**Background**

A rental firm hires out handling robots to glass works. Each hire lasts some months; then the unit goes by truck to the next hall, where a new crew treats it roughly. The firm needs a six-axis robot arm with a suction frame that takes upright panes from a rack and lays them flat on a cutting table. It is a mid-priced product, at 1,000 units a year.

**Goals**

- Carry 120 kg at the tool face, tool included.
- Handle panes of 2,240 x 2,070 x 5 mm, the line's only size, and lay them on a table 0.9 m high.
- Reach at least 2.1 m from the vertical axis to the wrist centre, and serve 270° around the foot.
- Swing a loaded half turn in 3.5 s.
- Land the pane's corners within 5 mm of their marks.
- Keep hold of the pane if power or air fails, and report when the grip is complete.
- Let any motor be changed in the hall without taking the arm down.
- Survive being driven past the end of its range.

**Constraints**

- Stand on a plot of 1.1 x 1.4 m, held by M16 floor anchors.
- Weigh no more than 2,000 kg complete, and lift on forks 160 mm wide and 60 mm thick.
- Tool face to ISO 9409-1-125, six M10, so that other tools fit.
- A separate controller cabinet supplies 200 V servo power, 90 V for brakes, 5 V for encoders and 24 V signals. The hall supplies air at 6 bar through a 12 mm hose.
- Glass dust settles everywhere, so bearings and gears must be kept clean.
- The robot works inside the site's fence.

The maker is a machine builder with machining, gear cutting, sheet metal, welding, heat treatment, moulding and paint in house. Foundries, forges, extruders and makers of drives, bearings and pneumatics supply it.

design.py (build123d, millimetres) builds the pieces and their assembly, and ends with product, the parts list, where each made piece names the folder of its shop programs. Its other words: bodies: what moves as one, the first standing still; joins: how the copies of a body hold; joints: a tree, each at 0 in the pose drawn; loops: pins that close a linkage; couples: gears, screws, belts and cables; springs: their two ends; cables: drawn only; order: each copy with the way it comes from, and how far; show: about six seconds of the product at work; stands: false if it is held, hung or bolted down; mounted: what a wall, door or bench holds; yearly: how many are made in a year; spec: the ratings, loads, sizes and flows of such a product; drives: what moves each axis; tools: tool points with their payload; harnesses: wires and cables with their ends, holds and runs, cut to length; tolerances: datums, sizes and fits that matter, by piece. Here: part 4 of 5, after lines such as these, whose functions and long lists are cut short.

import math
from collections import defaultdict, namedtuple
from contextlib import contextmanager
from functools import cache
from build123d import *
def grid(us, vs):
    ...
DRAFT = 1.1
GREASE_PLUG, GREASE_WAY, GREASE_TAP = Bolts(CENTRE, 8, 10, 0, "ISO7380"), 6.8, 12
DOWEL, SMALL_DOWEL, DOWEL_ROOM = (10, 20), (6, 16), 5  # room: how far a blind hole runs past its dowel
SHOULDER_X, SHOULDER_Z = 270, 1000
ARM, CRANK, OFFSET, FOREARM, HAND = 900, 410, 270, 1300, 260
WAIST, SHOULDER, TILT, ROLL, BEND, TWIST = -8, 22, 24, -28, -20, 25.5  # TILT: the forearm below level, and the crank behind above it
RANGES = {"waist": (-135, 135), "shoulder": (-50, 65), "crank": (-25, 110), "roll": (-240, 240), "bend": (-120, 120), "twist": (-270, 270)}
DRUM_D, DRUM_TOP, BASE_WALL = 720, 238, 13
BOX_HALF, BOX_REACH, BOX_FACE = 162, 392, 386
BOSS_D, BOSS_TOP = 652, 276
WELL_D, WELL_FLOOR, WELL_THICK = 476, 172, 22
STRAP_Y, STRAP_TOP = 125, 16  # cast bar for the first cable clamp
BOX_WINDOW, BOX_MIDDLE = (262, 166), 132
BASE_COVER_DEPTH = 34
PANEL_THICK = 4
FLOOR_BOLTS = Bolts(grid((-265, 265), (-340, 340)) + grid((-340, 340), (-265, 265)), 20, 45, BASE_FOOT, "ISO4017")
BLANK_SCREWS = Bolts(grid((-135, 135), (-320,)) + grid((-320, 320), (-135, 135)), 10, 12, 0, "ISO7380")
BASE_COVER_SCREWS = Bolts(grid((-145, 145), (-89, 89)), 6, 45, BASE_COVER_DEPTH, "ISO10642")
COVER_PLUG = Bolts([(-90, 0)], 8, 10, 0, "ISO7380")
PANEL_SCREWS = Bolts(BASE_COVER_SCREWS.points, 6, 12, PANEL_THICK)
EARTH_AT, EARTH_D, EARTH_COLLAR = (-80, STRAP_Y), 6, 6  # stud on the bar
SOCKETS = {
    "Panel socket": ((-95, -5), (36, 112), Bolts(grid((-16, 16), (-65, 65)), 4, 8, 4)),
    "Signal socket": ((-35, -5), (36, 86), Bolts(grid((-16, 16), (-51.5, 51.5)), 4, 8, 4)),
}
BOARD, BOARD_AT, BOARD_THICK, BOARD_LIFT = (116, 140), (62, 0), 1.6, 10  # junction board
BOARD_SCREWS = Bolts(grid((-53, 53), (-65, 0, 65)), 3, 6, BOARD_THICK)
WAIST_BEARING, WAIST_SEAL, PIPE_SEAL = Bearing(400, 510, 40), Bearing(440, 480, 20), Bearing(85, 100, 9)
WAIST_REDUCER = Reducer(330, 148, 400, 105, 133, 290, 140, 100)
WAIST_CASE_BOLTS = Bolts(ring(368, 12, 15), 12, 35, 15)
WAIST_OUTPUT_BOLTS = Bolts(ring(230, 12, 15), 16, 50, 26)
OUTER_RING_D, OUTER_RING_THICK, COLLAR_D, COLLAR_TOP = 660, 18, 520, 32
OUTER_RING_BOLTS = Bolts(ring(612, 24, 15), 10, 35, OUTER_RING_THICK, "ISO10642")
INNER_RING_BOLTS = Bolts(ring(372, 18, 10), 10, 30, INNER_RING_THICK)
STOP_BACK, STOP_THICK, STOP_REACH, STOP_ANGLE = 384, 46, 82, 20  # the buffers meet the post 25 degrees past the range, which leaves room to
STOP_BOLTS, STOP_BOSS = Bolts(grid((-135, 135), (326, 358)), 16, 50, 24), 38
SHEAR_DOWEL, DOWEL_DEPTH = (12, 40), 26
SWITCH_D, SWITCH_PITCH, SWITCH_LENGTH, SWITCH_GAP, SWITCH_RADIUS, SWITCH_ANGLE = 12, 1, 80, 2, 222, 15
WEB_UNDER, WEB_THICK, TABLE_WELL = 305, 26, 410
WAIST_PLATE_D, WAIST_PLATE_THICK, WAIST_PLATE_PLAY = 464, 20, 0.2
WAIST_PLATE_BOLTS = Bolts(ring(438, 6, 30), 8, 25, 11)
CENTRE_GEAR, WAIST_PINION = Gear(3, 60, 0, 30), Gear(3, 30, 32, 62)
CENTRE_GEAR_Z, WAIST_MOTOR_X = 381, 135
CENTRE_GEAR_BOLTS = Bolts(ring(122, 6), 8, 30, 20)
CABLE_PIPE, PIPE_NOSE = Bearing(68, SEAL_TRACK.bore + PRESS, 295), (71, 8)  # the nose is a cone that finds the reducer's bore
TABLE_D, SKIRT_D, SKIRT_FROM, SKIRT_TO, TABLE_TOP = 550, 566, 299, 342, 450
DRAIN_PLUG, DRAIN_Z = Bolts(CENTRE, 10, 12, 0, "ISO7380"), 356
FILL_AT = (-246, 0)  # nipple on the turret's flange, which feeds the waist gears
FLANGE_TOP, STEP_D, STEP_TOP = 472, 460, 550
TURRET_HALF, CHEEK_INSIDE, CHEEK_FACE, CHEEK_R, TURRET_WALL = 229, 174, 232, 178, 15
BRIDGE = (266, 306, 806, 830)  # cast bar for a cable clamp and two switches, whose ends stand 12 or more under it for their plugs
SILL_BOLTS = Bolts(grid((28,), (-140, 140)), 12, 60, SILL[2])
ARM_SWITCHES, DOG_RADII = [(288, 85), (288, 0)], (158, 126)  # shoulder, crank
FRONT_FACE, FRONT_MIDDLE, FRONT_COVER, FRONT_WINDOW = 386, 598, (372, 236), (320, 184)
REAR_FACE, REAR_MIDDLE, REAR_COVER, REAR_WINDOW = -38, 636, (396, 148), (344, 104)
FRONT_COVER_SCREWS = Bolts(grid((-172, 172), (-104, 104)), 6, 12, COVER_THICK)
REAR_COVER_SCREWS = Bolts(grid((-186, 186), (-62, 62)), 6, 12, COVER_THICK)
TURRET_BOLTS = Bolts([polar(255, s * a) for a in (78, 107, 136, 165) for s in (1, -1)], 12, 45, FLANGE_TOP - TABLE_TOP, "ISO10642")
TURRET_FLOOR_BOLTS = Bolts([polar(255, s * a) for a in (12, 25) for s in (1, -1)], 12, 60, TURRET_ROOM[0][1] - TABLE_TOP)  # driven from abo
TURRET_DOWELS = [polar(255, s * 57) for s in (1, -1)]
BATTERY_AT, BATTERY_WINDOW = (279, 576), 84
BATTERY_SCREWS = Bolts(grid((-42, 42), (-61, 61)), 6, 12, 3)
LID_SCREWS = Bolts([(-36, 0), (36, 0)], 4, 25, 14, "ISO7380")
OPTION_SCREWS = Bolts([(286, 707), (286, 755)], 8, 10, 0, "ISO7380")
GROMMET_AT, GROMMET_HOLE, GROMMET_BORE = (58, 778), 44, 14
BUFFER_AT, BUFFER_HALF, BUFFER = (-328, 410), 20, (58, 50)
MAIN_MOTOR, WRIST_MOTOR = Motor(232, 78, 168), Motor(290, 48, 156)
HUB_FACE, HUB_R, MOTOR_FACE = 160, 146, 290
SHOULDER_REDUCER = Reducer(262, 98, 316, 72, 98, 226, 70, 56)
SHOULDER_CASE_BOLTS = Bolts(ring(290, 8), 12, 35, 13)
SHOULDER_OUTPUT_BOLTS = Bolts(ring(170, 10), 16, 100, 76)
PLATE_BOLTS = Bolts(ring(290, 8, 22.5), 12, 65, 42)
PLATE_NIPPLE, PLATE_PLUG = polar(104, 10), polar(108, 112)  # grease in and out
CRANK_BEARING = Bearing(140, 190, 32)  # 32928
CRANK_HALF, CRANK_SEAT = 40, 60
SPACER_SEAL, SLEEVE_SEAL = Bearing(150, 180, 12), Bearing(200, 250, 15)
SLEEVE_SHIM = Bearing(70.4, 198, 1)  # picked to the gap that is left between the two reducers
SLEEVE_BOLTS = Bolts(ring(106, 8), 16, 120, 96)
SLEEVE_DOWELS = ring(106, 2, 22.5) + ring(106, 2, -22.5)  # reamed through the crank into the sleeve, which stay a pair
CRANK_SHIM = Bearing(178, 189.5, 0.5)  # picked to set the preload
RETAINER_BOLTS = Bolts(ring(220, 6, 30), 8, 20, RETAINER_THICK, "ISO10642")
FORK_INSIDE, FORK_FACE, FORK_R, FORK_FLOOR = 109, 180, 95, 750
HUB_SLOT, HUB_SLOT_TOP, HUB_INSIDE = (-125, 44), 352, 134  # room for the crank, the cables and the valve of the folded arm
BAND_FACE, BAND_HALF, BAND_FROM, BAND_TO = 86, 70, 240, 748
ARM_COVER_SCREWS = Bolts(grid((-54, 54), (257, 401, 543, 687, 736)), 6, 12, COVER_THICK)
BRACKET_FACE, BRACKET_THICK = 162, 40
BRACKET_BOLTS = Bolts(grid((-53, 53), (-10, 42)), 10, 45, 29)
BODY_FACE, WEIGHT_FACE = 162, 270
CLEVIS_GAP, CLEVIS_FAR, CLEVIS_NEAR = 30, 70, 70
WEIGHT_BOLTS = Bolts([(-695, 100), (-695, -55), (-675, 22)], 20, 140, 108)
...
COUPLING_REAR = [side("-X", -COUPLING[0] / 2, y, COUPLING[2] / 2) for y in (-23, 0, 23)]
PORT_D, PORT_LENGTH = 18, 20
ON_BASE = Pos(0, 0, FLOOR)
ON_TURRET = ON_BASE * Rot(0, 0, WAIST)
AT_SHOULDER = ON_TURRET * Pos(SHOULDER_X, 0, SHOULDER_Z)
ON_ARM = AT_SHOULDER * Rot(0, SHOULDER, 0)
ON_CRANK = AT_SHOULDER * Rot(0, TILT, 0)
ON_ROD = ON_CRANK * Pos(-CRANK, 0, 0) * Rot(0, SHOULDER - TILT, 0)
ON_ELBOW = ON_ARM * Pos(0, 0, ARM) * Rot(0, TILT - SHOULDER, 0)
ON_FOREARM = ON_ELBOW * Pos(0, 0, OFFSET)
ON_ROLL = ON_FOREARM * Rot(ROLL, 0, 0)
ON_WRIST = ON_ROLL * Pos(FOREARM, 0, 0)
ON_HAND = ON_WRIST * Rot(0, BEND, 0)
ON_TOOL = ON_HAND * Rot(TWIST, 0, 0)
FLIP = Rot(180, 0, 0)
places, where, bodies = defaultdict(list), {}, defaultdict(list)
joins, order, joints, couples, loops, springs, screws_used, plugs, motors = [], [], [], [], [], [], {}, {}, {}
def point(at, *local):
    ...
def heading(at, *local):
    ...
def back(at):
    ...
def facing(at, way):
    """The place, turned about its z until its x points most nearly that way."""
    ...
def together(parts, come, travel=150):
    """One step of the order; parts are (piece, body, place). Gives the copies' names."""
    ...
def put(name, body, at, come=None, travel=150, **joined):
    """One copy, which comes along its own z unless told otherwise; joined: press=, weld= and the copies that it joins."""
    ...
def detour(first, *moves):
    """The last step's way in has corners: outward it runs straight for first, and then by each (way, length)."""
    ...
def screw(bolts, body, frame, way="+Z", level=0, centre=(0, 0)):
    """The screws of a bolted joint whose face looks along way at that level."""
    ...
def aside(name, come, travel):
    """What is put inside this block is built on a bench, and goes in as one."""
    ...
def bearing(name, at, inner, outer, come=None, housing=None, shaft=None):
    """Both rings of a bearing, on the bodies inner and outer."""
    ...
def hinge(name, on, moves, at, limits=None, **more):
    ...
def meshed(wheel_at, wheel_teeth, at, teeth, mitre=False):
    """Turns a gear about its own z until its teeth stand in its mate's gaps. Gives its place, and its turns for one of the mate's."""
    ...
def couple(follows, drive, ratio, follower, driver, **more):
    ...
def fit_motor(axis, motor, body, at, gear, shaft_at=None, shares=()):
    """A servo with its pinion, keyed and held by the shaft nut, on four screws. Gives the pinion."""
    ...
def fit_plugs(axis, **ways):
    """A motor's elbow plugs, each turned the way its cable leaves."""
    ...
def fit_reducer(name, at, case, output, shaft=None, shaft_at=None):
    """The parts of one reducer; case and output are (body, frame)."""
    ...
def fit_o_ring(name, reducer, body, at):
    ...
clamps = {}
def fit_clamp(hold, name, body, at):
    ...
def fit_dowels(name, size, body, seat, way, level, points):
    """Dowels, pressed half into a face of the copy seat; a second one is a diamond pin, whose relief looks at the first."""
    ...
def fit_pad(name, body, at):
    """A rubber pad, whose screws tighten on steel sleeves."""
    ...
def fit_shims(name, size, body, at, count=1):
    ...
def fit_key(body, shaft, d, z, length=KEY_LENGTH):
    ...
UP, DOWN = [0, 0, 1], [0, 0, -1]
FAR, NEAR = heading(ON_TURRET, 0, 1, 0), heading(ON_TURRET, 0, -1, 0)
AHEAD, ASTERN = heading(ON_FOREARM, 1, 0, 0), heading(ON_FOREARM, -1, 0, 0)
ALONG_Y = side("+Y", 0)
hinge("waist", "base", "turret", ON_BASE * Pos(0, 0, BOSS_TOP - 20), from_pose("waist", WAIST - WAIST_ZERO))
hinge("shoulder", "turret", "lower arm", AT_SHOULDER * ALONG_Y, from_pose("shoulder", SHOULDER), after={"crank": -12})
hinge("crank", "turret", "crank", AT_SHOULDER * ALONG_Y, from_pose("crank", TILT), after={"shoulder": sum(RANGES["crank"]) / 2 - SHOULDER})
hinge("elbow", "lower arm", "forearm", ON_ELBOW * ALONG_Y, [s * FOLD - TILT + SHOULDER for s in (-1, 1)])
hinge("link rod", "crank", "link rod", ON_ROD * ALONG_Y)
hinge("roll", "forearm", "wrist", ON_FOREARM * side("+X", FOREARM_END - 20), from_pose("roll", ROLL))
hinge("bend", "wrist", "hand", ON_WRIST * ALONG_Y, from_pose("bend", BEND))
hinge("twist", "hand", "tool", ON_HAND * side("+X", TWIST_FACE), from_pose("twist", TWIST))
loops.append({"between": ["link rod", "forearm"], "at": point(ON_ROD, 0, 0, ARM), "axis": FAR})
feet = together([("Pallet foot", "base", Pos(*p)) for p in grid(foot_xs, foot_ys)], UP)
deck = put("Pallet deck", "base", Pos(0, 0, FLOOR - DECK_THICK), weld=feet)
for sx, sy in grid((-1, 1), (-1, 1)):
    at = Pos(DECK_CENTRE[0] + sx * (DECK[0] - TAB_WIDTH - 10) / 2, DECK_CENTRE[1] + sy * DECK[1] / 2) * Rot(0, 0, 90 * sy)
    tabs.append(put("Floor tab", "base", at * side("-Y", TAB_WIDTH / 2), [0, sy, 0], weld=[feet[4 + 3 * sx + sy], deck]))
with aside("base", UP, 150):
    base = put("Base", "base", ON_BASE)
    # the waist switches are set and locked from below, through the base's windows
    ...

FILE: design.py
screw(FLOOR_BOLTS, "base", ON_BASE)
screw(BLANK_SCREWS, "base", ON_BASE, "+Z", DRUM_TOP)
for at in air_cock_places():
    cock = put("Air cock", "base", ON_BASE * at * Rot(0, 0, -90), travel=20)
    put("Air cock knob", "base", where[cock] * side("-Y", -24, 0, 30), travel=12, press=cock)
earth_stud = put("Earth stud", "base", ON_BASE * Pos(*EARTH_AT, STRAP_TOP), travel=300)
fit_clamp("base", "Trunk clamp", "base", ON_BASE * Pos(0, STRAP_Y, STRAP_TOP) * Rot(0, 0, -90))

# ---------------------------------------------------------------- axis 1
at = side("-Z", WEB_UNDER)
with aside("waist reducer", UP, 300):
    waist_case, waist_output, waist_input = fit_reducer("Waist", at, ("base", ON_BASE), ("turret", ON_TURRET), "waist input", ON_TURRET * at)
    fit_o_ring("Waist", WAIST_REDUCER, "base", ON_BASE * at)
screw(WAIST_CASE_BOLTS, "base", ON_BASE, "+Z", WELL_FLOOR)
put("Waist shim", "turret", ON_TURRET * Pos(0, 0, WEB_UNDER))
with aside("turntable", UP, 300):
    turntable = put("Turntable", "turret", ON_TURRET)
    with aside("outer clamp ring", DOWN, 150):
        outer_ring = put("Outer clamp ring", "base", ON_BASE * Pos(0, 0, BOSS_TOP))
        put("Waist seal", "base", ON_BASE * Pos(0, 0, BOSS_TOP + COLLAR_TOP - WAIST_SEAL.width), press=outer_ring)
    bearing("Waist bearing", ON_TURRET * Pos(0, 0, BEARING_UNDER), "turret", "base", DOWN, base, turntable)
    put("Inner clamp ring", "turret", ON_TURRET * LUG_TURN * side("-Z", BEARING_UNDER))
    screw(INNER_RING_BOLTS, "turret", ON_TURRET * LUG_TURN, "-Z", BEARING_UNDER)
screw(OUTER_RING_BOLTS, "base", ON_BASE, "+Z", BOSS_TOP)
screw(WAIST_OUTPUT_BOLTS, "turret", ON_TURRET, "+Z", WEB_UNDER)
for way, s in BOTH_SIDES:
    put("Buffer", "turret", ON_TURRET * side(way, s * BUFFER_HALF, *BUFFER_AT))
put("Waist stop", "base", ON_BASE * Pos(0, STOP_BACK, DRUM_TOP))
screw(STOP_BOLTS, "base", ON_BASE, "+Z", DRUM_TOP)
screw(DRAIN_PLUG, "turret", ON_TURRET * DRAIN_PORT)
screw(GREASE_PLUG, "turret", ON_TURRET * LEVEL_WAY[0][0])
gear_at = ON_TURRET * Pos(0, 0, CENTRE_GEAR_Z)
centre_gear = put("Centre gear", "waist input", gear_at)
screw(CENTRE_GEAR_BOLTS, "waist input", gear_at)
put("Pipe seal", "waist input", gear_at * Pos(0, 0, CENTRE_GEAR.end) * FLIP, UP, press=centre_gear)
with aside("waist motor plate", UP, 350):
    plate = put("Waist motor plate", "turret", ON_TURRET * Pos(0, 0, TABLE_TOP - WAIST_PLATE_THICK))
    pipe = put("Cable pipe", "turret", ON_TURRET * Pos(0, 0, TABLE_TOP - CABLE_PIPE.width), DOWN, press=plate, weld=plate)  # TIG seal weld
    put("Seal track", "turret", where[plate] * FLIP, travel=300, press=pipe)
    for at in (where[pipe] * FLIP, ON_TURRET * Pos(0, 0, TABLE_TOP)):
        put("Pipe bush", "turret", at, travel=30, press=pipe)
screw(WAIST_PLATE_BOLTS, "turret", where[plate])
at = ON_TURRET * Pos(WAIST_MOTOR_X, 0, TABLE_TOP) * Rot(0, 0, 90)
shaft_at, ratio = meshed(gear_at, CENTRE_GEAR.teeth, at * FLIP, WAIST_PINION.teeth)
hinge("waist input", "turret", "waist input", gear_at)
couple("waist input", "waist", 92, waist_input, waist_output, unit=True)
couple("waist rotor", "waist input", ratio, fit_motor("waist", MAIN_MOTOR, "turret", at, "Waist pinion", shaft_at), centre_gear)

fit_dowels("Shear dowel", SHEAR_DOWEL, "turret", turntable, "+Z", TABLE_TOP, TURRET_DOWELS)
turret = put("Turret", "turret", ON_TURRET, travel=400)
screw(TURRET_BOLTS, "turret", ON_TURRET, "+Z", TABLE_TOP)
screw(TURRET_FLOOR_BOLTS, "turret", ON_TURRET, "+Z", TABLE_TOP)
put("Grease nipple", "turret", ON_TURRET * Pos(*FILL_AT, FLANGE_TOP), travel=30)
fit_clamp("turret", "Trunk clamp", "turret", ON_TURRET * TRUNK_CLAMP)
fit_clamp("bridge", "Branch clamp", "turret", ON_TURRET * BRIDGE_CLAMP * Rot(0, 0, 180))
fit_pad("Stop pad", "turret", ON_TURRET * SHELF_PAD)
for axis, p, reach in zip(("shoulder", "crank"), ARM_SWITCHES, DOG_RADII):
    drafted = reach - p[1] * math.tan(math.radians(DRAFT))
    crest = SHOULDER_Z - math.sqrt(drafted**2 - (p[0] - SHOULDER_X) ** 2)
    switches[axis + " switch"] = put("Overtravel switch", "turret", ON_TURRET * Pos(*p, crest - SWITCH_GAP))
    put("Switch nut", "turret", ON_TURRET * Pos(*p, BRIDGE[3]))
at = ON_TURRET * side("-Y", -CHEEK_FACE, *BATTERY_AT)
battery = put("Battery holder", "turret", at)
screw(BATTERY_SCREWS, "turret", at)
together([("Cell", "turret", at * Pos(*p, BATTERY_SCREWS.grip - 61.5)) for p in grid((-19, 19), (-19, 19))], NEAR)
put("Battery lid", "turret", at * Pos(0, 0, BATTERY_SCREWS.grip))
screw(LID_SCREWS, "turret", at, "+Z", BATTERY_SCREWS.grip)
screw(OPTION_SCREWS, "turret", ON_TURRET, "-Y", -CHEEK_FACE)

# ---------------------------------------------------------------- axes 2 and 3
with aside("lower arm", heading(ON_TURRET, 0, 0, 1), 500):
    arm = put("Lower arm", "lower arm", ON_ARM)
    for hold, at in zip(("arm low", "arm high"), ARM_CLAMP_SEATS):
        fit_clamp(hold, "Branch clamp", "lower arm", ON_ARM * at)
    for at, _ in (HUB_GREASE[0], *FORK_GREASE):
        put("Grease nipple", "lower arm", ON_ARM * at, travel=30)
    screw(GREASE_PLUG, "lower arm", ON_ARM * HUB_GREASE[1][0])
    put("Spacer seal", "lower arm", ON_ARM * side("-Y", HUB_SLOT[1] + SPACER_SEAL.width), FAR, press=arm)
    crank = put("Crank", "crank", ON_CRANK, heading(ON_ARM, -1, 0, -0.5), 400)
    for at in spots("+Y", CRANK_HALF - SHEAR_DOWEL[1] / 2, SLEEVE_DOWELS):
        put("Shear dowel", "crank", ON_CRANK * at, press=crank)
    put("Crank spacer", "crank", ON_CRANK * side("+Y", CRANK_HALF))
    cones = [bearing("Crank bearing", ON_ARM * at, "crank", "lower arm", FAR, arm)[0] for at in (side("+Y", CRANK_SEAT), side("-Y", CRANK_SEAT + 2 * CRANK_BEARING.width))]
    at = ON_ARM * side("+Y", CRANK_SEAT + 2 * CRANK_BEARING.width)
    fit_shims("Crank shim", CRANK_SHIM, "lower arm", at)
    at *= Pos(0, 0, CRANK_SHIM.width)
    put("Bearing retainer", "lower arm", at)
    screw(RETAINER_BOLTS, "lower arm", at)
    put("Crank sleeve", "crank", ON_CRANK * side("+Y", CRANK_HALF), press=cones)
    screw(SLEEVE_BOLTS, "crank", ON_CRANK, "+Y", CRANK_HALF)
    put("Sleeve seal", "lower arm", ON_ARM * side("+Y", HUB_FACE - 1 - SLEEVE_SEAL.width), press=arm)
for (way, s), axis, body, frame in zip(BOTH_SIDES, ("shoulder", "crank"), ("lower arm", "crank"), (ON_ARM, ON_CRANK)):
    at = side(way, s * HUB_FACE)
    with aside(axis + " reducer", heading(AT_SHOULDER * at), 200):
        _, output = fit_reducer("Shoulder", at, ("turret", AT_SHOULDER), (body, frame))
        fit_o_ring("Shoulder", SHOULDER_REDUCER, "turret", AT_SHOULDER * at)
        if axis == "crank":
            put("Sleeve shim", body, frame * side("+Y", HUB_FACE - SLEEVE_SHIM.width), NEAR)
    screw(SHOULDER_CASE_BOLTS, "turret", AT_SHOULDER, way, s * CHEEK_FACE)
    screw(SHOULDER_OUTPUT_BOLTS, body, frame * at)
    put("Shoulder motor plate", "turret", AT_SHOULDER * side(way, s * PLATE_RIM))
    screw(PLATE_BOLTS, "turret", AT_SHOULDER, way, s * CHEEK_FACE)
    at = AT_SHOULDER * side(way, s * MOTOR_FACE)
    couple(axis + " rotor", axis, -185 * s, fit_motor(axis, MAIN_MOTOR, "turret", facing(at, DOWN), "Shoulder reducer input"), output, unit=True)
    put("Grease nipple", "turret", at * Pos(*PLATE_NIPPLE), travel=30)
    screw(GREASE_PLUG, "turret", at, centre=PLATE_PLUG)

# ---------------------------------------------------------------- forearm with axis 4 and the shafts of axes 5 and 6
on_shafts = ON_FOREARM * side("+X", 0)
at_apex = on_shafts * Pos(0, 0, FOREARM) * FLIP
bend_wheel_at, bend_ratio = meshed(at_apex, BIG_MITRE[1], ON_WRIST * ALONG_Y, BIG_MITRE[1], mitre=True)
rear_at, rear_ratio = meshed(at_apex, SMALL_MITRE[1], ON_HAND * side("-Y", 0), SMALL_MITRE[1], mitre=True)
idler_at, idler_ratio = meshed(rear_at, TRAIN_GEAR.teeth, ON_HAND * side("-Y", 0, TRAIN_STEP), IDLER.teeth)
front_at, front_ratio = meshed(idler_at, IDLER.teeth, ON_HAND * side("-Y", 0, 2 * TRAIN_STEP), TRAIN_GEAR.teeth)
twist_mitre_at, twist_ratio = meshed(front_at, SMALL_MITRE[1], ON_HAND * side("+X", 2 * TRAIN_STEP), SMALL_MITRE[1], mitre=True)

with aside("forearm", heading(ON_ARM, 0, 0, 1), 400):
    housing = put("Elbow housing", "forearm", ON_ELBOW)
    screw(ELBOW_BLANKS, "forearm", ON_ELBOW, "-Y", -ELBOW_HALF)
    for at, _ in (ROLL_OUTLET, *ELBOW_OUTLETS):
        put("Socket plug", "forearm", ON_ELBOW * at, travel=20)
    for way, s in BOTH_SIDES:
        at = ON_ELBOW * side(way, s * ELBOW_STUB.start)
        put("End cap", "forearm", at * Pos(0, 0, -END_CAP[1] - 0.5), press=housing)
        bearing("Elbow bearing", at, "lower arm", "forearm", housing=housing)
        put("Elbow seal", "forearm", ON_ELBOW * side(way, s * (ELBOW_HALF - 1 - ELBOW_SEAL.width)), press=housing)
    at = side("-X", ROLL_FACE)
    with aside("roll reducer", ASTERN, 200):
        _, roll_output, roll_input = fit_reducer("Roll", at, ("forearm", ON_FOREARM), ("wrist", ON_ROLL), "roll input", ON_FOREARM * at)
        fit_o_ring("Roll", ROLL_REDUCER, "forearm", ON_FOREARM * at)
    screw(ROLL_CASE_BOLTS, "forearm", ON_FOREARM, "-X", ROLL_SEATS[0][1])
    with aside("roll shaft", AHEAD, 200):  # MAG seams
        hub = put("Roll hub", "wrist", ON_ROLL * side("+X", ROLL_FACE))
        tube = put("Roll tube", "wrist", ON_ROLL * side("+X", ROLL_TUBE_FROM), weld=hub)
        neck = put("Roll neck", "wrist", ON_ROLL * side("+X", ROLL_TUBE_TO), weld=tube)
    screw(ROLL_OUTPUT_BOLTS, "wrist", where[hub])
    forearm = put("Forearm", "forearm", ON_FOREARM, AHEAD, 1000)
    screw(FOREARM_BOLTS, "forearm", ON_FOREARM, "+X", BARREL_END)
    bearing("Nose bearing", ON_FOREARM * side("+X", FOREARM_END - NOSE_SEAT[0][1]), "wrist", "forearm", housing=forearm, shaft=neck)
    put("Nose seal", "forearm", ON_FOREARM * side("+X", FOREARM_END - NOSE_SEAL.width), press=forearm)
    fit_dowels("Small dowel", SMALL_DOWEL, "wrist", neck, "+Z", ROLL_NECK.outside[-1][1], NECK_DOWEL)
    flange_at = ON_WRIST * side("+X", WRIST_BACK - 20)
    wrist_flange = put("Wrist flange", "wrist", flange_at)
    screw(NECK_BOLTS, "wrist", flange_at)
    fit_dowels("Small dowel", SMALL_DOWEL, "wrist", wrist_flange, "+Z", 20, WRIST_DOWEL)

    wheels = {"roll": put("Roll wheel", "roll input", ON_FOREARM * side("-X", WHEEL_X["roll"] + WRIST_WHEEL.end))}
    screw(ROLL_WHEEL_BOLTS, "roll input", where[wheels["roll"]])
    bearing("Middle bearing", where[wheels["roll"]] * Pos(0, 0, 4), "middle shaft", "roll input", housing=wheels["roll"])
    bearing("Middle bearing", flange_at * Pos(0, 0, WRIST_FLANGE.inside[0][1]), "middle shaft", "wrist", housing=wrist_flange)
    middle = put("Middle shaft", "middle shaft", on_shafts * Pos(0, 0, MIDDLE_FROM), ASTERN, 1400)
    put("Needle bush", "middle shaft", on_shafts * Pos(0, 0, MIDDLE_FROM + BUSH_SEAT - NEEDLE_BUSH.width), ASTERN, 200, press=middle)
    put("Needle bush", "middle shaft", on_shafts * Pos(0, 0, MIDDLE_TO - BUSH_SEAT), AHEAD, 200, press=middle)
    fit_shims("Middle shim", MIDDLE_SHIM, "middle shaft", where[wheels["roll"]] * Pos(0, 0, WRIST_WHEEL.end), 3)
    fit_shims("Middle shim", MIDDLE_SHIM, "middle shaft", on_shafts * Pos(0, 0, FOREARM - BIG_MITRE_BACK), 2)
    for z in MIDDLE_KEYS:
        fit_key("middle shaft", middle, MIDDLE_SHAFT[0], z)
    wheels["bend"] = put("Bend wheel", "middle shaft", on_shafts * Pos(0, 0, WHEEL_X["bend"]), ASTERN, press=middle)
    bend_pinion = put("Bend mitre pinion", "middle shaft", at_apex, AHEAD, press=middle)
    with aside("inner shaft", AHEAD, 1450):
        inner = put("Inner shaft", "inner shaft", on_shafts * Pos(0, 0, INNER_FROM))
        rear_clip, wheel_clip, front_clip = (where[inner] * side(way, z) for z, way in INNER_CLIPS)
        put("Shaft circlip", "inner shaft", front_clip, AHEAD, 50, snap=inner)
    bearing("Pilot bearing", at_apex * Pos(0, 0, PILOT_FROM), "inner shaft", "middle shaft", AHEAD, bend_pinion)
    put("Pilot circlip", "middle shaft", at_apex * side("-Z", PILOT_FROM), travel=40, snap=bend_pinion)
    fit_shims("Support ring", SUPPORT_RING, "inner shaft", at_apex * side("-Z", PILOT_FROM), PILOT_RINGS)
    fit_shims("Shim", SHIM, "inner shaft", at_apex * side("-Z", SMALL_MITRE_BACK))
    put("Shaft circlip", "inner shaft", wheel_clip, ASTERN, 50, snap=inner)
    for z, length in INNER_KEYS.items():
        fit_key("inner shaft", inner, INNER_SHAFT, z, length)
    wheels["twist"] = put("Twist wheel", "inner shaft", on_shafts * Pos(0, 0, WHEEL_X["twist"]), ASTERN, press=inner)
    put("Shaft circlip", "inner shaft", rear_clip, ASTERN, 50, snap=inner)
    inner_mitre = put("Twist mitre gear", "inner shaft", at_apex, AHEAD, press=inner)
    put("End washer", "inner shaft", at_apex * side("-Z", MITRE_FACE), travel=30)
    screw(END_SCREW, "inner shaft", at_apex, "-Z", MITRE_FACE)
    with aside("gear case", ASTERN, 200):
        gear_case = put("Gear case", "forearm", ON_FOREARM)
        parts = {"inner ring": "inner shaft", "outer ring": "forearm", "cage": "inner shaft with bend"}
        rings = together([("Inner bearing " + part, body, on_shafts * Pos(0, 0, INNER_FROM)) for part, body in parts.items()], AHEAD)
        joins.append([rings[1], gear_case, "press"])
        put("Grease nipple", "forearm", ON_FOREARM * side("-X", WRIST_MOTOR_X, *CASE_NIPPLE), travel=30)
        screw(CASE_PLUG, "forearm", ON_FOREARM, "-X", WRIST_MOTOR_X)
        for at, _ in CASE_VENTS:
            put("Socket plug", "forearm", ON_FOREARM * at, travel=20)
    screw(CASE_BOLTS, "forearm", ON_FOREARM, "+X", 0)

    hinge("roll input", "forearm", "roll input", where[wheels["roll"]])
    hinge("middle shaft", "wrist", "middle shaft", on_shafts * Pos(0, 0, MIDDLE_TO - 38))
    for on, moves in (("wrist", "inner shaft with bend"), ("inner shaft with bend", "inner shaft")):
        hinge(moves, on, moves, on_shafts * Pos(0, 0, INNER_FROM + 3))
    couple("roll input", "roll", 100, roll_input, roll_output, unit=True)
    for axis, shaft, lean, shares in (("roll", "roll input", -1, ()), ("bend", "middle shaft", -1, ("roll",)), ("twist", "inner shaft", 1, ("roll", "inner shaft with bend"))):
        at = facing(ON_FOREARM * side("-X", WRIST_MOTOR_X, *WRIST_MOTORS[axis]), heading(ON_FOREARM, 0, lean, 1))
        shaft_at, ratio = meshed(where[wheels[axis]], WRIST_WHEEL.teeth, at * FLIP, WRIST_PINIONS[axis].teeth)
        driver = fit_motor(axis, WRIST_MOTOR, "forearm", at, axis.capitalize() + " pinion", shaft_at, shares)
        couple(axis + " rotor", shaft, ratio, driver, wheels[axis])
        for other in shares:
            couple(f"{axis} rotor with {other}", other, ratio, driver, wheels[axis])

    fit_dowels("Dowel", DOWEL, "forearm", housing, "-X", ELBOW_BACK, LEVER_DOWELS)
    with aside("elbow lever", ASTERN, 450):
        lever = put("Elbow lever", "forearm", ON_ELBOW)
        fit_clamp("lever", "Branch clamp", "forearm", ON_ELBOW * LEVER_CLAMP * Rot(0, 0, 180))
        for p in LEVER_PADS:
            fit_pad("Small stop pad", "forearm", ON_ELBOW * side("-Z", LEVER_UNDER, *p))
    screw(LEVER_BOLTS, "forearm", ON_ELBOW, "-X", ELBOW_BACK)

for way, s in BOTH_SIDES:
    at = ON_ARM * side(way, 0, 0, ARM)
    with aside(f"elbow stub {way}", heading(at), 150):
        put("Elbow stub", "lower arm", at)
        put("Elbow shim", "lower arm", at * Pos(0, 0, ELBOW_STUB.start + ELBOW_BEARING.width), back(at), 40)
    screw(STUB_BOLTS, "lower arm", at, "+Z", STUB_FLANGE)
    put("Elbow cover", "lower arm", at * Pos(0, 0, FORK_FACE))
    screw(ELBOW_COVER_SCREWS, "lower arm", at, "+Z", FORK_FACE)

# ---------------------------------------------------------------- link rod and counterweight
pin_places = {"crank": ON_CRANK * side("+Y", 0, -CRANK), "forearm": ON_ELBOW * side("+Y", 0, -CRANK)}
for (body, at), clevis in zip(pin_places.items(), (crank, lever)):
    put("Rod spacer", body, at * Pos(0, 0, CLEVIS_FAR - PIN_SEATS[1][1]), press=clevis)
with aside("link rod", FAR, 450):  # MAG seams; both eyes are then bored in one fixture
    tube = put("Link tube", "link rod", ON_ROD * Pos(0, 0, ROD_NECK))
    rod_eyes = [put("Link eye", "link rod", ON_ROD * side("+Y", 0, 0, z) * Rot(0, 0, 90 * s), heading(ON_ROD, 0, 0, s), weld=tube) for z, s in ((0, -1), (ARM, 1))]
    rod_rings = {}
    for (body, at), rod_eye in zip(pin_places.items(), rod_eyes):
        rod_rings[body], _ = bearing("Rod bearing", at * Pos(0, 0, -ROD_BEARING.width / 2), body, "link rod", housing=rod_eye)
        put("Circlip", "link rod", at * Pos(0, 0, ROD_BEARING.width / 2), travel=30, snap=rod_eye)
detour(6, (ASTERN, 450))
for body, at in pin_places.items():
    put("Rod pin", body, at, press=rod_rings[body])
put("Counterweight", "crank", ON_CRANK * Pos(0, -BODY_FACE, 0), NEAR)
screw(WEIGHT_BOLTS, "crank", ON_CRANK, "+Y", -BODY_FACE)
fit_pad("Stop pad", "crank", ON_CRANK * CRANK_PAD)

# ---------------------------------------------------------------- balancers
lean_x, lean_z = HIGH_PIVOT * math.sin(math.radians(SHOULDER)), HIGH_PIVOT * math.cos(math.radians(SHOULDER))
for (way, s), word in zip(BOTH_SIDES, ("near", "far")):
    can, rod, out = word + " can", word + " balancer rod", heading(ON_TURRET, 0, s, 0)
    on_can = AT_SHOULDER * Pos(lean_x, s * BALANCER_Y, lean_z) * Rot(0, math.degrees(math.atan2(lean_x, lean_z - LOW_PIVOT)), 0)
    at = ON_ARM * side(way, s * BRACKET_FACE, 0, HIGH_PIVOT) * Rot(0, 0, 90 + 90 * s)
    bracket = put("Balancer bracket", "lower arm", at)
    screw(BRACKET_BOLTS, "lower arm", at)
    pivots = {"lower arm": ON_ARM * side(way, s * CHEEK_FACE, 0, HIGH_PIVOT), "turret": ON_TURRET * side(way, s * CHEEK_FACE, *LOW_PIVOT_AT)}
    for (body, at), seat in zip(pivots.items(), (bracket, turret)):
        put("Pivot pin", body, at, press=seat)
    with aside(word + " balancer", out, 200):
        tube = put("Balancer tube", can, on_can * Pos(0, 0, CAN_UNDER + CAN_LID))
        foot = put("Balancer foot", can, on_can * Pos(0, 0, CAN_UNDER), back(on_can), weld=tube)  # MAG seam
        put("Guide bush", can, on_can * Pos(0, 0, CAN_UNDER), travel=420, press=foot)
        spring = put("Balancer spring", can, on_can * Pos(0, 0, SPRING_FROM), travel=400)
        with aside(word + " balancer rod", heading(on_can), 480):
            put("Balancer rod", rod, on_can * Pos(0, 0, ROD_START))
            put("Spring disc", rod, on_can * Pos(0, 0, DISC_Z))
            put("Lock nut M20", rod, on_can * Pos(0, 0, DISC_Z))
        # a press holds the spring down until the rod's eye hangs on its pin
        low_eye = put("Balancer eye", rod, on_can * side("-Y", 0, 0, -pivot_span(SHOULDER)) * Rot(0, 0, 90), back(on_can))
        with aside(word + " balancer head", heading(on_can), 100):
            head = put("Balancer head", can, on_can * Pos(0, 0, CAN_TOP - CAN_LID))
            high_eye = put("Balancer eye", can, on_can * side("-Y", 0) * Rot(0, 0, -90), heading(on_can))
            screw(EYE_BOLT, can, on_can, "-Z", CAN_TOP)
        screw(CAN_SCREWS, can, where[head])
        for (body, at), holder, seat in zip(pivots.items(), (can, rod), (high_eye, low_eye)):
            at *= Pos(0, 0, BALANCER_Y - CHEEK_FACE)
            bearing("Eye bearing", at * Pos(0, 0, -EYE_BEARING.width / 2), body, holder, housing=seat)
            for turn in (HERE, FLIP):
                put("Thrust ring", holder, at * turn * Pos(0, 0, EYE_WIDTH / 2), travel=20)
    for body, at in pivots.items():
        put("Pivot cap", body, at * Pos(0, 0, PIVOT_PIN.outside[-1][1]))
        screw(PIVOT_SCREW, body, at, "+Z", PIVOT_PIN.outside[-1][1])
    hinge(can, "lower arm", can, on_can * ALONG_Y)
    joints.append({"name": rod, "type": "slide", "on": can, "moves": rod, "at": point(on_can, 0, 0, CAN_UNDER + 34), "axis": back(on_can),
                   "range": [math.floor(pivot_span(0) - pivot_span(SHOULDER)), math.ceil(pivot_span(RANGES["shoulder"][1]) - pivot_span(SHOULDER))]})
    loops.append({"between": [rod, "turret"], "at": point(on_can, 0, 0, -pivot_span(SHOULDER)), "axis": FAR})
    springs.append({"copy": spring, "from": [can, point(on_can, 0, 0, SPRING_FROM)], "to": [rod, point(on_can, 0, 0, SPRING_TO)]})

# ---------------------------------------------------------------- wrist: axes 5 and 6
with aside("wrist", AHEAD, 250):
    wrist = put("Wrist housing", "wrist", ON_WRIST)
    for at in WRIST_PLUGS:
        put("Socket plug", "wrist", ON_WRIST * at, travel=20)
    trunnion, _ = bearing("Trunnion bearing", ON_WRIST * side("-Y", WRIST_TOP + TRUNNION_BEARING.width), "hand", "wrist", housing=wrist)
    hand = put("Hand housing", "hand", ON_HAND, heading(ON_HAND, 1, 0, 0), 300)
    at = side("+Y", WRIST_UNDER)
    with aside("bend reducer", heading(bend_wheel_at), 150):
        bend_case, _, bend_input = fit_reducer("Bend", at, ("hand", ON_HAND), ("wrist", ON_WRIST), "bend input", facing(ON_WRIST * at, heading(bend_wheel_at, 1, 0, 0)))
        fit_o_ring("Bend", BEND_REDUCER, "hand", ON_HAND * at)
        bend_mitre = put("Bend mitre wheel", "bend input", bend_wheel_at, back(bend_wheel_at), press=bend_input)
    screw(BEND_CASE_BOLTS, "hand", ON_HAND * at, "+Z", BEND_REDUCER.flange_from)
    screw(BEND_OUTPUT_BOLTS, "wrist", ON_WRIST * at)
    put("Bend cover", "hand", ON_HAND * side("+Y", BEND_TO))
    screw(BEND_COVER_SCREWS, "hand", ON_HAND, "+Y", BEND_TO)
    screw(BEND_PLUG, "hand", ON_HAND, "+Y", BEND_TO + BEND_COVER_SCREWS.grip)
    at = side("-X", TWIST_FACE)
    with aside("twist reducer", heading(twist_mitre_at), 150):
        _, twist_output, twist_input = fit_reducer("Twist", at, ("hand", ON_HAND), ("tool", ON_TOOL), "twist input", facing(ON_HAND * at, heading(twist_mitre_at, 1, 0, 0)))
        fit_o_ring("Twist", TWIST_REDUCER, "hand", ON_HAND * at)
        twist_mitre = put("Twist mitre gear", "twist input", twist_mitre_at, back(twist_mitre_at), press=twist_input)
    screw(TWIST_CASE_BOLTS, "hand", ON_HAND, "+X", HAND_FACE)
    mitres, spurs = {}, {}
    for body, shaft_at, centre in (("rear cross shaft", rear_at, TRAIN_AXES[0]), ("front cross shaft", front_at, TRAIN_AXES[1])):
        at = ON_HAND * side("-Y", 0, *centre)
        with aside(body, heading(at), 150):
            cartridge = put("Bearing cartridge", "hand", at)
            low, _ = bearing("Cross bearing", at * Pos(0, 0, SMALL_MITRE_BACK), body, "hand", back(at), cartridge)
            shaft = put("Cross shaft", body, shaft_at, press=low)
            bearing("Cross bearing", at * Pos(0, 0, CARTRIDGE.inside[1][1]), body, "hand", housing=cartridge, shaft=shaft)
            for face in (side("-Z", SMALL_MITRE_BACK), side("+Z", CARTRIDGE.outside[-1][1])):
                fit_shims("Shim", SHIM, body, shaft_at * face)
            for z in CROSS_KEYS:
                fit_key(body, shaft, 20, z)
            mitres[body] = put("Twist mitre gear", body, shaft_at, back(at), press=shaft)
            spurs[body] = put("Train gear", body, shaft_at * Pos(0, 0, CARTRIDGE.outside[-1][1]), press=shaft)
        screw(CARTRIDGE_SCREWS, "hand", at, "+Z", -TRAIN_FLOOR)
        hinge(body, "hand", body, shaft_at * Pos(0, 0, 70))
    joins.append([trunnion, "Bearing cartridge-1", "press"])
    idler_pin = put("Idler pin", "hand", ON_HAND * side("-Y", TRAIN_FLOOR, TRAIN_STEP), press=hand)
    at = idler_at * Pos(0, 0, CARTRIDGE.outside[-1][1] + TRAIN_GEAR.start)
    with aside("idler", heading(at), 60):
        idler = put("Idler gear", "idler", at)
        bearing("Cross bearing", at * Pos(0, 0, 1), "hand", "idler", back(at), idler, idler_pin)
    hinge("idler", "hand", "idler", at)
    at *= Pos(0, 0, 1 + CROSS_BEARING.width)  # rings up to the cover keep the idler and its pin in place
    fit_shims("Support ring", SUPPORT_RING, "hand", at, 2)
    fit_shims("Shim", SHIM, "hand", at * Pos(0, 0, 2 * SUPPORT_RING.width))
    at = ON_HAND * side("-Y", TRAIN_TOP)
    put("Train cover", "hand", at)
    screw(TRAIN_COVER_SCREWS, "hand", at)
    together([("Grease nipple", "hand", at * Pos(*p, TRAIN_COVER_SCREWS.grip)) for p in TRAIN_NIPPLES], heading(at), 30)
    for at, _ in (TWIST_INLET, TWIST_OUTLET):
        put("Socket plug", "hand", ON_HAND * at, travel=20)
    tie_mount = put("Tie mount", "hand", ON_HAND * HAND_TIE * Rot(0, 0, 90), travel=20)
    tool_flange = put("Tool flange", "tool", ON_TOOL * side("+X", TWIST_FACE))
    screw(TWIST_OUTPUT_BOLTS, "tool", where[tool_flange])
for s in (1, -1):
    screw(WRIST_BOLTS._replace(points=[p for p in WRIST_BOLTS.points if s * p[0] > 0]), "wrist", ON_WRIST, "-X", WRIST_BACK)
    detour(35, (heading(ON_WRIST, 0, s, 0), 150))
for pad in WRIST_PADS:
    fit_pad("Small stop pad", "wrist", flange_at * pad)
hinge("bend input", "wrist", "bend input", bend_wheel_at * Pos(0, 0, WRIST_UNDER + 30))
hinge("twist input", "hand", "twist input", twist_mitre_at * Pos(0, 0, 55))
couple("bend input", "bend", -80, bend_input, bend_case, unit=True)
couple("middle shaft", "bend input", -1 / bend_ratio, bend_pinion, bend_mitre)
couple("twist input", "twist", -59, twist_input, twist_output, unit=True)
couple("front cross shaft", "twist input", 1 / twist_ratio, mitres["front cross shaft"], twist_mitre)
couple("idler", "front cross shaft", 1 / front_ratio, idler, spurs["front cross shaft"])
couple("rear cross shaft", "idler", 1 / idler_ratio, spurs["rear cross shaft"], idler)
couple("inner shaft", "rear cross shaft", -1 / rear_ratio, inner_mitre, mitres["rear cross shaft"])
couple("inner shaft with bend", "bend", 1 / rear_ratio, inner_mitre, mitres["rear cross shaft"])

# ---------------------------------------------------------------- valve bracket and hose rail
BRACKET_Y = -CLEVIS_NEAR - BRACKET_SPACER.width
bracket_at = ON_ELBOW * side("-Y", BRACKET_Y)
SUPPORT_Y, SUPPORT_Z = BRACKET_Y - VALVE_BRACKET_THICK / 2, VALVE_BRACKET[1][1] + SUPPORT_ROD[0] / 2
with aside("valve bracket", NEAR, 300):
    valve_bracket = put("Valve bracket", "forearm", bracket_at)
    support = put("Support rod", "forearm", ON_ELBOW * side("+X", SUPPORT_FROM, SUPPORT_Y, SUPPORT_Z), heading(ON_ELBOW), weld=valve_bracket)  # MAG fillets
    for p in VALVE_BRACKET_SCREWS.points:
        put("Bracket spacer", "forearm", bracket_at * Pos(*p, -BRACKET_SPACER.width), FAR, 30, weld=valve_bracket)
    for way, x in (("-X", SUPPORT_FROM), ("+X", SUPPORT_TO)):
        put("Tube plug", "forearm", ON_ELBOW * side(way, x, SUPPORT_Y, SUPPORT_Z), travel=20, press=support)
    valve = put("Vacuum valve", "forearm", bracket_at, FAR)
    screw(VALVE_SCREWS, "forearm", bracket_at)
screw(VALVE_BRACKET_SCREWS, "forearm", bracket_at)
with aside("hose rail", heading(ON_FOREARM), 100):
    rail = put("Hose rail", "forearm", ON_FOREARM * side("+X", RAIL_FROM, 0, RAIL_SEAT + RAIL[1] / 2))
    coupling = put("Coupling block", "forearm", ON_FOREARM * Pos(COUPLING_X, 0, RAIL_SEAT + RAIL[1]))
    screw(COUPLING_SCREWS, "forearm", where[coupling], "-Z")
screw(RAIL_SCREWS, "forearm", ON_FOREARM, "+Z", RAIL_SEAT)

# ---------------------------------------------------------------- the main harness is laid with all covers off; then its grommets and plugs
for (way, s), axis in zip(BOTH_SIDES, ("shoulder", "crank")):
    at = ON_TURRET * side(way, s * TURRET_HALF, *GROMMET_AT)
    grommet = put("Grommet", "turret", at, travel=40, snap=turret)
    clamps[axis + " grommet"] = {"by": grommet, "after": grommet, "at": point(at, 0, 0, -TURRET_WALL / 2), "along": heading(at)}
    fit_plugs(axis, power=heading(ON_TURRET, -1, -0.5 * s, 0), coder=heading(ON_TURRET, -1, -0.3 * s, 0))

fit_plugs("waist", power=heading(ON_TURRET, -1, 0, 1.2), coder=heading(ON_TURRET, -1, 0, 0.3))
for axis, lean in (("roll", -1), ("bend", -1), ("twist", 1)):
    fit_plugs(axis, power=heading(ON_FOREARM, -1, -0.3 * lean, 0.3), coder=ASTERN, brake=heading(ON_FOREARM, -1, 0.2 * lean, -0.2))

# ---------------------------------------------------------------- sill, covers, panel and board
at = ON_TURRET * ON_LEDGES
with aside("stop sill", heading(at), 100):
    put("Stop sill", "turret", at)
    for pad in REAR_PADS:
        fit_pad("Stop pad", "turret", at * pad)
detour(10, (heading(ON_TURRET, -1, 0, 0.3), 400))
screw(SILL_BOLTS, "turret", at)
at = ON_BASE * side("+Y", BOX_FACE, 0, BOX_MIDDLE)
with aside("connector panel", heading(at), 100):
    connector_panel = put("Connector panel", "base", at)
    panel_sockets = []
    for name, (centre, _, screws) in SOCKETS.items():
        panel_sockets.append(put(name, "base", at * Pos(*centre, PANEL_THICK)))
        screw(screws, "base", at, "+Z", PANEL_THICK, centre)
    board_at = at * side("-Z", -BOARD_LIFT, *BOARD_AT)
    together([("Board spacer", "base", board_at * Pos(*p, -BOARD_LIFT)) for p in BOARD_SCREWS.points], heading(board_at), 20)
    board = put("Junction board", "base", board_at)
    screw(BOARD_SCREWS, "base", board_at)
screw(PANEL_SCREWS, "base", at)
at = ON_TURRET * side("-X", REAR_FACE, 0, REAR_MIDDLE)
put("Turret rear cover", "turret", at)
screw(REAR_COVER_SCREWS, "turret", at)
put("Arm cover", "lower arm", ON_ARM * side("+X", BAND_FACE, 0, BAND_MIDDLE))
screw(ARM_COVER_SCREWS, "lower arm", ON_ARM, "+X", BAND_FACE)
at = ON_TURRET * side("+X", FRONT_FACE, 0, FRONT_MIDDLE)
put("Turret front cover", "turret", at)
screw(FRONT_COVER_SCREWS, "turret", at)
at = ON_BASE * side("-Y", -BOX_FACE, 0, BOX_MIDDLE)
put("Base cover", "base", at)
screw(BASE_COVER_SCREWS, "base", at)
screw(COVER_PLUG, "base", at, "+Z", BASE_COVER_DEPTH)

# ---------------------------------------------------------------- suction frame: TIG fillet welds
OUT, IN = heading(ON_TOOL, 1, 0, 0), heading(ON_TOOL, -1, 0, 0)
POST_X = HUB_PLATE_X + HUB_PLATE_THICK + POST[0] / 2
UPRIGHT_X = POST_X + (POST[0] + UPRIGHT[0]) / 2
BEAM_X = UPRIGHT_X + (UPRIGHT[0] + BEAM[0]) / 2
CUP_X = BEAM_X + BEAM[0] / 2 + CUP_BRACKET_THICK
at = ON_TOOL * side("+X", HAND)
put("Dowel", "tool", at * Pos(*TOOL_DOWEL[0], -11), press=tool_flange)
put("Tool adapter", "tool", at)
screw(TOOL_BOLTS, "tool", at)
at *= Pos(0, 0, TOOL_ADAPTER.outside[-1][1])
tool_hub = put("Tool hub", "tool", at)
put("Hub dowel", "tool", at * Pos(*HUB_DOWEL_AT[0], -9), press=tool_hub)
with aside("suction frame", OUT, 200):
    hub_plate = put("Hub plate", "tool", ON_TOOL * side("+X", HUB_PLATE_X + HUB_PLATE_THICK) * Rot(0, 180, 0))
    posts = {y: put("Frame post", "tool", ON_TOOL * Pos(POST_X, y, -POST_LENGTH / 2), OUT, weld=hub_plate) for y in UPRIGHTS[2:4]}
    braces = defaultdict(list)
    for sy, sz, turn in ((1, 1, HERE), (-1, -1, FLIP), (1, -1, Rot(0, 180, 0)), (-1, 1, Rot(0, 0, 180))):
        at = ON_TOOL * Pos(UPRIGHT_X - (UPRIGHT[0] + BRACE[0]) / 2, sy * BRACE_FROM[0], sz * BRACE_FROM[1]) * turn * Rot(BRACE_ANGLE - 90, 0, 0)
        braces[sy * UPRIGHTS[-1]].append(put("Frame brace", "tool", at, heading(at), weld=posts[sy * UPRIGHTS[3]]))
    uprights = [put("Frame upright", "tool", ON_TOOL * Pos(UPRIGHT_X, y, -UPRIGHT_LENGTH / 2), OUT, weld=posts.get(y) or braces[math.copysign(UPRIGHTS[-1], y)]) for y in UPRIGHTS]
    beams = [put("Frame beam", "tool", ON_TOOL * side("+Y", -BEAM_LENGTH / 2, BEAM_X, z), OUT, weld=uprights) for z in BEAMS]
    cup_places = {}
    for row, (beam, z) in enumerate(zip(beams, BEAMS)):
        for column, y in enumerate(CUP_COLUMNS):
            if row != 1 or column not in (2, 3):
                put("Cup bracket", "tool", ON_TOOL * side("-X", CUP_X, y, z - CUP_DROP - CUP_HOLE_X) * Rot(0, 0, -90), OUT, weld=beam)
                cup_places[row, column] = ON_TOOL * side("+X", CUP_X, y, z - CUP_DROP)
    together([("Suction cup", "tool", at) for at in cup_places.values()], OUT)
    fittings = {cup: put("End fitting" if cup in END_CUPS else "Cup fitting", "tool", at * FLIP * Pos(0, 0, CUP_BRACKET_THICK) * Rot(0, 0, 90), travel=30) for cup, at in cup_places.items()}
    manifolds = []
    for z in MANIFOLDS:
        at = ON_TOOL * side("-Y", UPRIGHTS[3] - POST[1] / 2, POST_X, z)
        manifolds.append(put("Manifold", "tool", at, IN))
        screw(MANIFOLD_SCREWS, "tool", at, "-Z")
screw(HUB_BOLTS, "tool", ON_TOOL, "+X", HAND + TOOL_ADAPTER.outside[-1][1])

# ================================================================ wiring and hoses
# Rails; all but the cells' come from the controller cabinet through the two sockets on the base:
#   U, V, W of each axis   servo amplifier, 200 V; at stall 27 A on axes 1 to 3 (10 mm2), 8.2 A on axes 4 to 6 (1.25 mm2); power lead of that axis
#   BK, BKC of each axis   brake output, 90 V, 0.4 A; in the power lead on axes 1 to 3, in a brake cable on axes 4 to 6
#   +5V, 0V                axis board, 1.5 A; junction board, then the coder cable of each axis (with its thermostat line, OH)
#   +6V                    four D cells in the turret, under 1 mA; battery cable, a fuse and a diode on the board, then the coder cables
#   +24V                   stop circuit, 0.1 A; junction board, then the four overtravel switches, each back to an input that has the motors brake, and opens the servo contactor 0.5 s later
#   +24E, 0E               outputs for the tool, 0.35 A; valve cable: SHUT stops the suction, BLOW lets the pane go, HELD reports the vacuum switch.
#                          Without power, or with a core broken, the ejector sucks; without air or hose, each cup's own valve holds.
#   PE                     a core in each power lead, and a wire of its own to the base
#   SCREEN                 drain wire of each coder cable; junction board, through its spacers to the earthed base, and on through the signal socket.
#                          The screens of the wrist's power cables are clamped in their plugs' shells, on the earthed motors.
# The stop button, the contactor, the amplifiers and their fuses stand in the cabinet; the robot works inside a fence, whose gate is in the stop circuit.
AXES = list(RANGES)
CODER_LINES = ("+5V", "0V", "SD{}", "XSD{}", "RQ{}", "XRQ{}", "+6V", "OH{}", "SCREEN")
BOARD_PLUGS = {f"J{n}": [line.format(n) for line in CODER_LINES] for n in range(1, 7)}
BOARD_PLUGS |= {f"J{6 + n}": ["+24V", f"OT{n}"] for n in range(1, 5)} | {"J11": ["CELLS", "0V", "0V"]}  # three ways, so that the cells' plug fits no 24 V socket
BOARD_PLUGS |= {f"J{12 + k}": ["+5V", "0V"] + [line.format(n) for n in range(1 + 3 * k, 4 + 3 * k) for line in CODER_LINES if "{" in line] + [f"OT{2 * k + 1}", f"OT{2 * k + 2}", "BAT" if k else "+24V", "0V", "SCREEN"] for k in (0, 1)}
COLOURS = ("red 0.34 mm2", "black 0.34 mm2", "white", "brown", "green", "yellow", "pink", "grey", "clear")
LABEL = "numbered sleeve, and a lead cut to reach this socket"
harnesses = []


def end(on, by, at, **more):
    return {"on": on, "by": by, "at": point(at), "out": heading(at), **more}


def led(frame, *points):
    return [point(frame, *p) for p in points]


def fork(frame, at, along):
    return {"at": point(frame, *at), "along": heading(frame, *along)}


def on_board(ref):
    return {"board": board, "ref": ref, "keyed": LABEL}


def pair(start, ref):
    cores = [[net, str(k + 1), str(k + 1), colour, 0.02] for k, (net, colour) in enumerate(zip(BOARD_PLUGS[ref], ("brown", "blue")))]
    return {"kind": "2x0.25 robot cable", "from": start, "to": ref, "cores": cores}


def switch_plug(name):
    return end(switches[name], "M12 4", where[switches[name]] * side("-Z", -SWITCH_LENGTH), keyed=LABEL)


def socket_back(copy, pins, amps):
    return end(copy, f"heavy-duty {pins}", where[copy] * side("-Z", -14), row=UP, amps=amps)


# ---------------------------------------------------------------- main harness: up the hollow waist, through the arm, to the wrist motors
ends = plugs | {"power": socket_back(panel_sockets[0], 45, 40), "battery": end(battery, "lead", where[battery] * side("-Z", -62))}
ends |= {name: switch_plug(name) for name in ("shoulder switch", "crank switch")}
ends["earth"] = end(earth_stud, "ring M6", where[earth_stud] * side("+Y", 0, 0, EARTH_COLLAR), row=UP)
ends["valve"] = end(valve, "M8 5", where[valve] * VALVE_SOCKET * Pos(0, 0, 8), exit=heading(ON_ELBOW))
ends["jackets"] = {"by": "strip", "body": "turret"} | fork(ON_TURRET, (110, -125, 715), (1, 0, 0))
BOARD_LEADS = {"J1": 150, "J2": 135, "J3": 125, "J4": 120, "J5": 120, "J6": 120, "J9": 130, "J10": 130, "J11": 130}
ends |= {ref: on_board(ref) for ref in BOARD_LEADS}
wires = [["PE", "power.45", "earth.1", "10 mm2 flex green-yellow"]]
cables = [pair("shoulder switch", "J9"), pair("crank switch", "J10"), pair("battery", "J11")]
lines = [("+24E", "brown", 0.05), ("HELD", "white", 0.02), ("0E", "blue", 0.35), ("SHUT", "black", 0.15), ("BLOW", "grey", 0.15)]
cables.append({"kind": "5x0.25 robot cable", "from": "power", "to": "valve", "cores": [[net, str(36 + k), str(k), colour, load] for k, (net, colour, load) in enumerate(lines, 1)]})
for n, axis in enumerate(AXES, 1):
    amps, first = 27 if n <= 3 else 8.2, 6 * (n - 1)
    lines = [(f"U{n}", "black", amps), (f"V{n}", "brown", amps), (f"W{n}", "grey", amps), (f"PE{n}", "green-yellow", 0), (f"BK{n}", "white", 0.4), (f"BKC{n}", "blue", 0.4)]
    cores = [[net, str(first + k), str(k if n <= 3 or k <= 4 else k - 4), colour, load] for k, (net, colour, load) in enumerate(lines, 1)]
    if n <= 3:  # single wires, which bear the waist's twist
        wires += [[net, "power." + pin, f"{axis} power.{far_pin}", f"{0.5 if net.startswith('BK') else 10} mm2 flex PTFE 600 V {colour}", load] for net, pin, far_pin, colour, load in cores]
    else:  # single wires through the waist, and screened cable from the turret on
        wires += [[net, "power." + pin, "jackets." + pin, f"1.25 mm2 flex PTFE 600 V {colour}", load] for net, pin, _, colour, load in cores[:4]]
        cables.append({"kind": "4x1.25 screened PTFE robot cable", "from": "jackets", "to": axis + " power", "cores": cores[:4]})
        cables.append({"kind": "2x0.5 robot cable", "from": "power", "to": axis + " brake", "cores": cores[4:]})
    cores = [[net, str(k), str(k), colour, 0.25 if k <= 2 else 0.01] for k, (net, colour) in enumerate(zip(BOARD_PLUGS[f"J{n}"], COLOURS), 1)]
    cables.append({"kind": "9x0.14 screened twisted-pair PTFE robot cable", "from": f"J{n}", "to": axis + " coder", "cores": cores})

holds = clamps | {"board fork": fork(ON_BASE, (55, 255, 100), (0.2, 1, 0.4)), "motor fork": fork(ON_FOREARM, (-520, -10, 10), (0, 0, 1))}
runs = [
    {"via": ["power", 280, "base"], "cover": "ties"},
    ["power", 270, "earth"],
    ["board fork", 160, "base"],
    *[[ref, length, "board fork"] for ref, length in BOARD_LEADS.items()],
    # It twists 135 degrees each way, 287 a metre on the 470 mm along the axis; its thickest cables, the coders', bear 378.
    {"via": ["base", 715, *led(ON_BASE, (0, 32, 78), (0, 0, 165), (0, 0, 450)), "turret"], "cover": "sleeve"},
    {"via": ["turret", 310, *led(ON_TURRET, (8, 22, 722), (20, 90, 756), (62, 150, 730)), "waist power"], "cover": "sleeve"},
    ["turret", 260, *led(ON_TURRET, (5, 45, 715), (45, 110, 735)), "waist coder"],
    ["turret", 465, *led(ON_TURRET, (10, -50, 700), (80, -115, 660), (220, -110, 590)), "battery"],
    ["turret", 540, *led(ON_TURRET, (10, 45, 695), (50, 120, 620), (220, 115, 610)), "shoulder switch"],
    ["turret", 500, *led(ON_TURRET, (10, -45, 695), (80, -100, 670), (230, -80, 650)), "crank switch"],
    {"via": ["turret", 225, *led(ON_TURRET, (4, -45, 720), (45, -115, 720)), "jackets"], "cover": "sleeve"},
    {"via": ["jackets", 190, *led(ON_TURRET, (190, -115, 722)), "bridge"], "cover": "ties"},
    ["bridge", 655, *led(AT_SHOULDER, (-25, -88, -20)), *led(ON_ARM, (10, -75, 150), (20, -45, 270)), "arm low"],
    {"via": ["arm low", 126, "arm high"], "cover": "ties"},
    ["arm high", 680, *led(ON_ARM, (45, 0, 760)), *led(ON_ELBOW, (25, 0, 20), (-70, 0, 86)), "lever"],
    {"via": ["lever", 445, *led(ON_ELBOW, (-400, 0, 135), (-495, -5, 185)), "motor fork"], "cover": "ties"},
    ["motor fork", 400, *led(ON_ELBOW, (-550, -25, 170), (-645, -55, 60)), "valve"],
]
for axis, s in (("shoulder", -1), ("crank", 1)):
    runs += [
        {"via": ["turret", 320, *led(ON_TURRET, (4, s * 18, 725), (24, s * 90, 772)), axis + " grommet"], "cover": "sleeve"},
        {"via": [axis + " grommet", 325, *led(ON_TURRET, (110, s * 370, 810)), axis + " power"], "cover": "conduit 14"},
        [axis + " grommet", 435, *led(ON_TURRET, (110, s * 450, 840)), axis + " coder"],
    ]
for axis, lean, lengths in (("roll", -1, (350, 255, 495)), ("bend", -1, (335, 255, 460)), ("twist", 1, (370, 275, 520))):
    ways = {"power": [(140, 20 * lean, 365)], "coder": [], "brake": [(105, 45 * lean, 350), (115, 45 * lean, 250)]}
    runs += [["motor fork", length, *led(motors[axis]["at"], *way), f"{axis} {use}"] for length, (use, way) in zip(lengths, ways.items())]
harnesses.append({"name": "Main", "after": "@hose rail", "ends": ends, "holds": holds, "runs": runs, "cables": cables, "wires": wires})

# ---------------------------------------------------------------- short harnesses in the base
for name, ref, length in (("waist switch 1", "J7", 500), ("waist switch 2", "J8", 435)):
    harnesses.append({"name": name.capitalize(), "after": "@base", "ends": {name: switch_plug(name), ref: on_board(ref)}, "runs": [[name, length, *led(ON_BASE, (200, 130, 45), (130, 260, 110)), ref]], "cables": [pair(name, ref)]})
wires, cables = [], []
for first, ref in ((0, "J12"), (len(BOARD_PLUGS["J12"]), "J13")):
    for k, net in enumerate(BOARD_PLUGS[ref], 1):
        if net.startswith(("SD", "RQ")):
            cores = [[sign + net, str(k + j), str(first + k + j), colour, 0.02] for j, (sign, colour) in enumerate((("", "white"), ("X", "brown")))]
            cables.append({"kind": "2x0.14 twisted pair", "from": ref, "to": "signal", "cores": cores})
        elif not net.startswith("X"):
            size = {"+5V": "AWG22 red", "0V": "AWG22 black", "SCREEN": "AWG22 grey"}.get(net, "AWG26 white")
            wires.append([net, f"{ref}.{k}", f"signal.{first + k}", size, 0.75 if net in ("+5V", "0V") else 0.02])
harnesses.append({
    "name": "Signal link", "after": board,
    "ends": {"signal": socket_back(panel_sockets[1], 72, 10), "J12": on_board("J12"), "J13": on_board("J13")},
    "runs": [["signal", 135, ref] for ref in ("J12", "J13")],
    "wires": wires, "cables": cables,
})


# ---------------------------------------------------------------- air and vacuum
# Air: the hall's hose, Air supply, the coupling block, Ejector feed, the ejector's valve.
# Vacuum: the ejector, Vacuum line, the coupling block, Wrist loop, both manifolds, then three lines of cups.
# Every cup is open to the line. One that is uncovered, even the furthest, keeps the ejector's switch at -0.3 bar,
# so HELD (-0.6 bar) comes only when all 16 have sealed, and goes as soon as one lets go.
def port(copy, at):
    return end(copy, "fitting", where[copy] * at * Pos(0, 0, PORT_LENGTH))


def cup_port(cup, way):
    return end(fittings[cup], "fitting", where[fittings[cup]] * Pos(0 if cup in END_CUPS else 10 * way, 0, 34))


def tie(copy, frame, at):
    return {"tie": copy} | fork(frame, at, (1, 0, 0))


def hose(name, kind, d, start, *way):
    """A hose from a port, by lengths, points and ties, to the port that is named last."""
    holds = {f"tie {k}": stop for k, stop in enumerate(way[:-1]) if isinstance(stop, dict)}
    run = ["in", *[f"tie {k}" if isinstance(stop, dict) else stop for k, stop in enumerate(way[:-1])], "out"]
    harnesses.append({"name": name, "ends": {"in": start, "out": way[-1]}, "holds": holds, "runs": [run], "cables": [{"kind": kind, "d": d, "from": "in", "to": "out"}]})


BLUE_HOSE, DARK_HOSE = ("blue PU hose", 12), ("black PU hose", 20)
ON_RAIL = RAIL_SEAT + RAIL[1] / 2
SITE_JOINT = ON_ELBOW * side("+X", -545, SUPPORT_Y - 19, SUPPORT_Z - 4)
hose("Vacuum line", *DARK_HOSE, port(valve, VALVE_PORTS[0]),
     365, *led(ON_ELBOW, (-560, -64, 70), (-470, -64, 102)), tie(support, ON_ELBOW, (-320, SUPPORT_Y, SUPPORT_Z - 23)),
     1080, *led(ON_ELBOW, (-90, -138, 130), (0, -140, 134), (63, -146, 138), (171, -152, 118), (251, -165, 166), (285, -135, 320), (340, -50, 392)), tie(rail, ON_FOREARM, (490, 0, ON_RAIL + 23)),
     435, port(coupling, COUPLING_REAR[2]))
hose("Ejector feed", *DARK_HOSE, port(valve, VALVE_PORTS[1]),
     335, *led(ON_ELBOW, (-580, -64, 90), (-480, -64, 126)), tie(support, ON_ELBOW, (-390, SUPPORT_Y + 23, SUPPORT_Z)),
     330, *led(ON_ELBOW, (-260, -88, 152)), tie(support, ON_ELBOW, (-80, SUPPORT_Y - 23, SUPPORT_Z)),
     1170, *led(ON_ELBOW, (80, -122, 140), (222, -130, 172), (462, -150, 144), (598, -150, 170), (733, -130, 298), (815, -50, 390)), port(coupling, COUPLING_REAR[0]))
hose("Air supply", *BLUE_HOSE, {"by": "open", "body": "forearm", "at": point(SITE_JOINT), "out": heading(SITE_JOINT)},
     51, tie(support, ON_ELBOW, (-495, SUPPORT_Y - 19, SUPPORT_Z)),
     1190, *led(ON_ELBOW, (-200, -135, 140), (-40, -150, 158), (240, -170, 260), (330, -90, 340)), tie(rail, ON_FOREARM, (570, -19, ON_RAIL + 6)),
     355, port(coupling, COUPLING_REAR[1]))
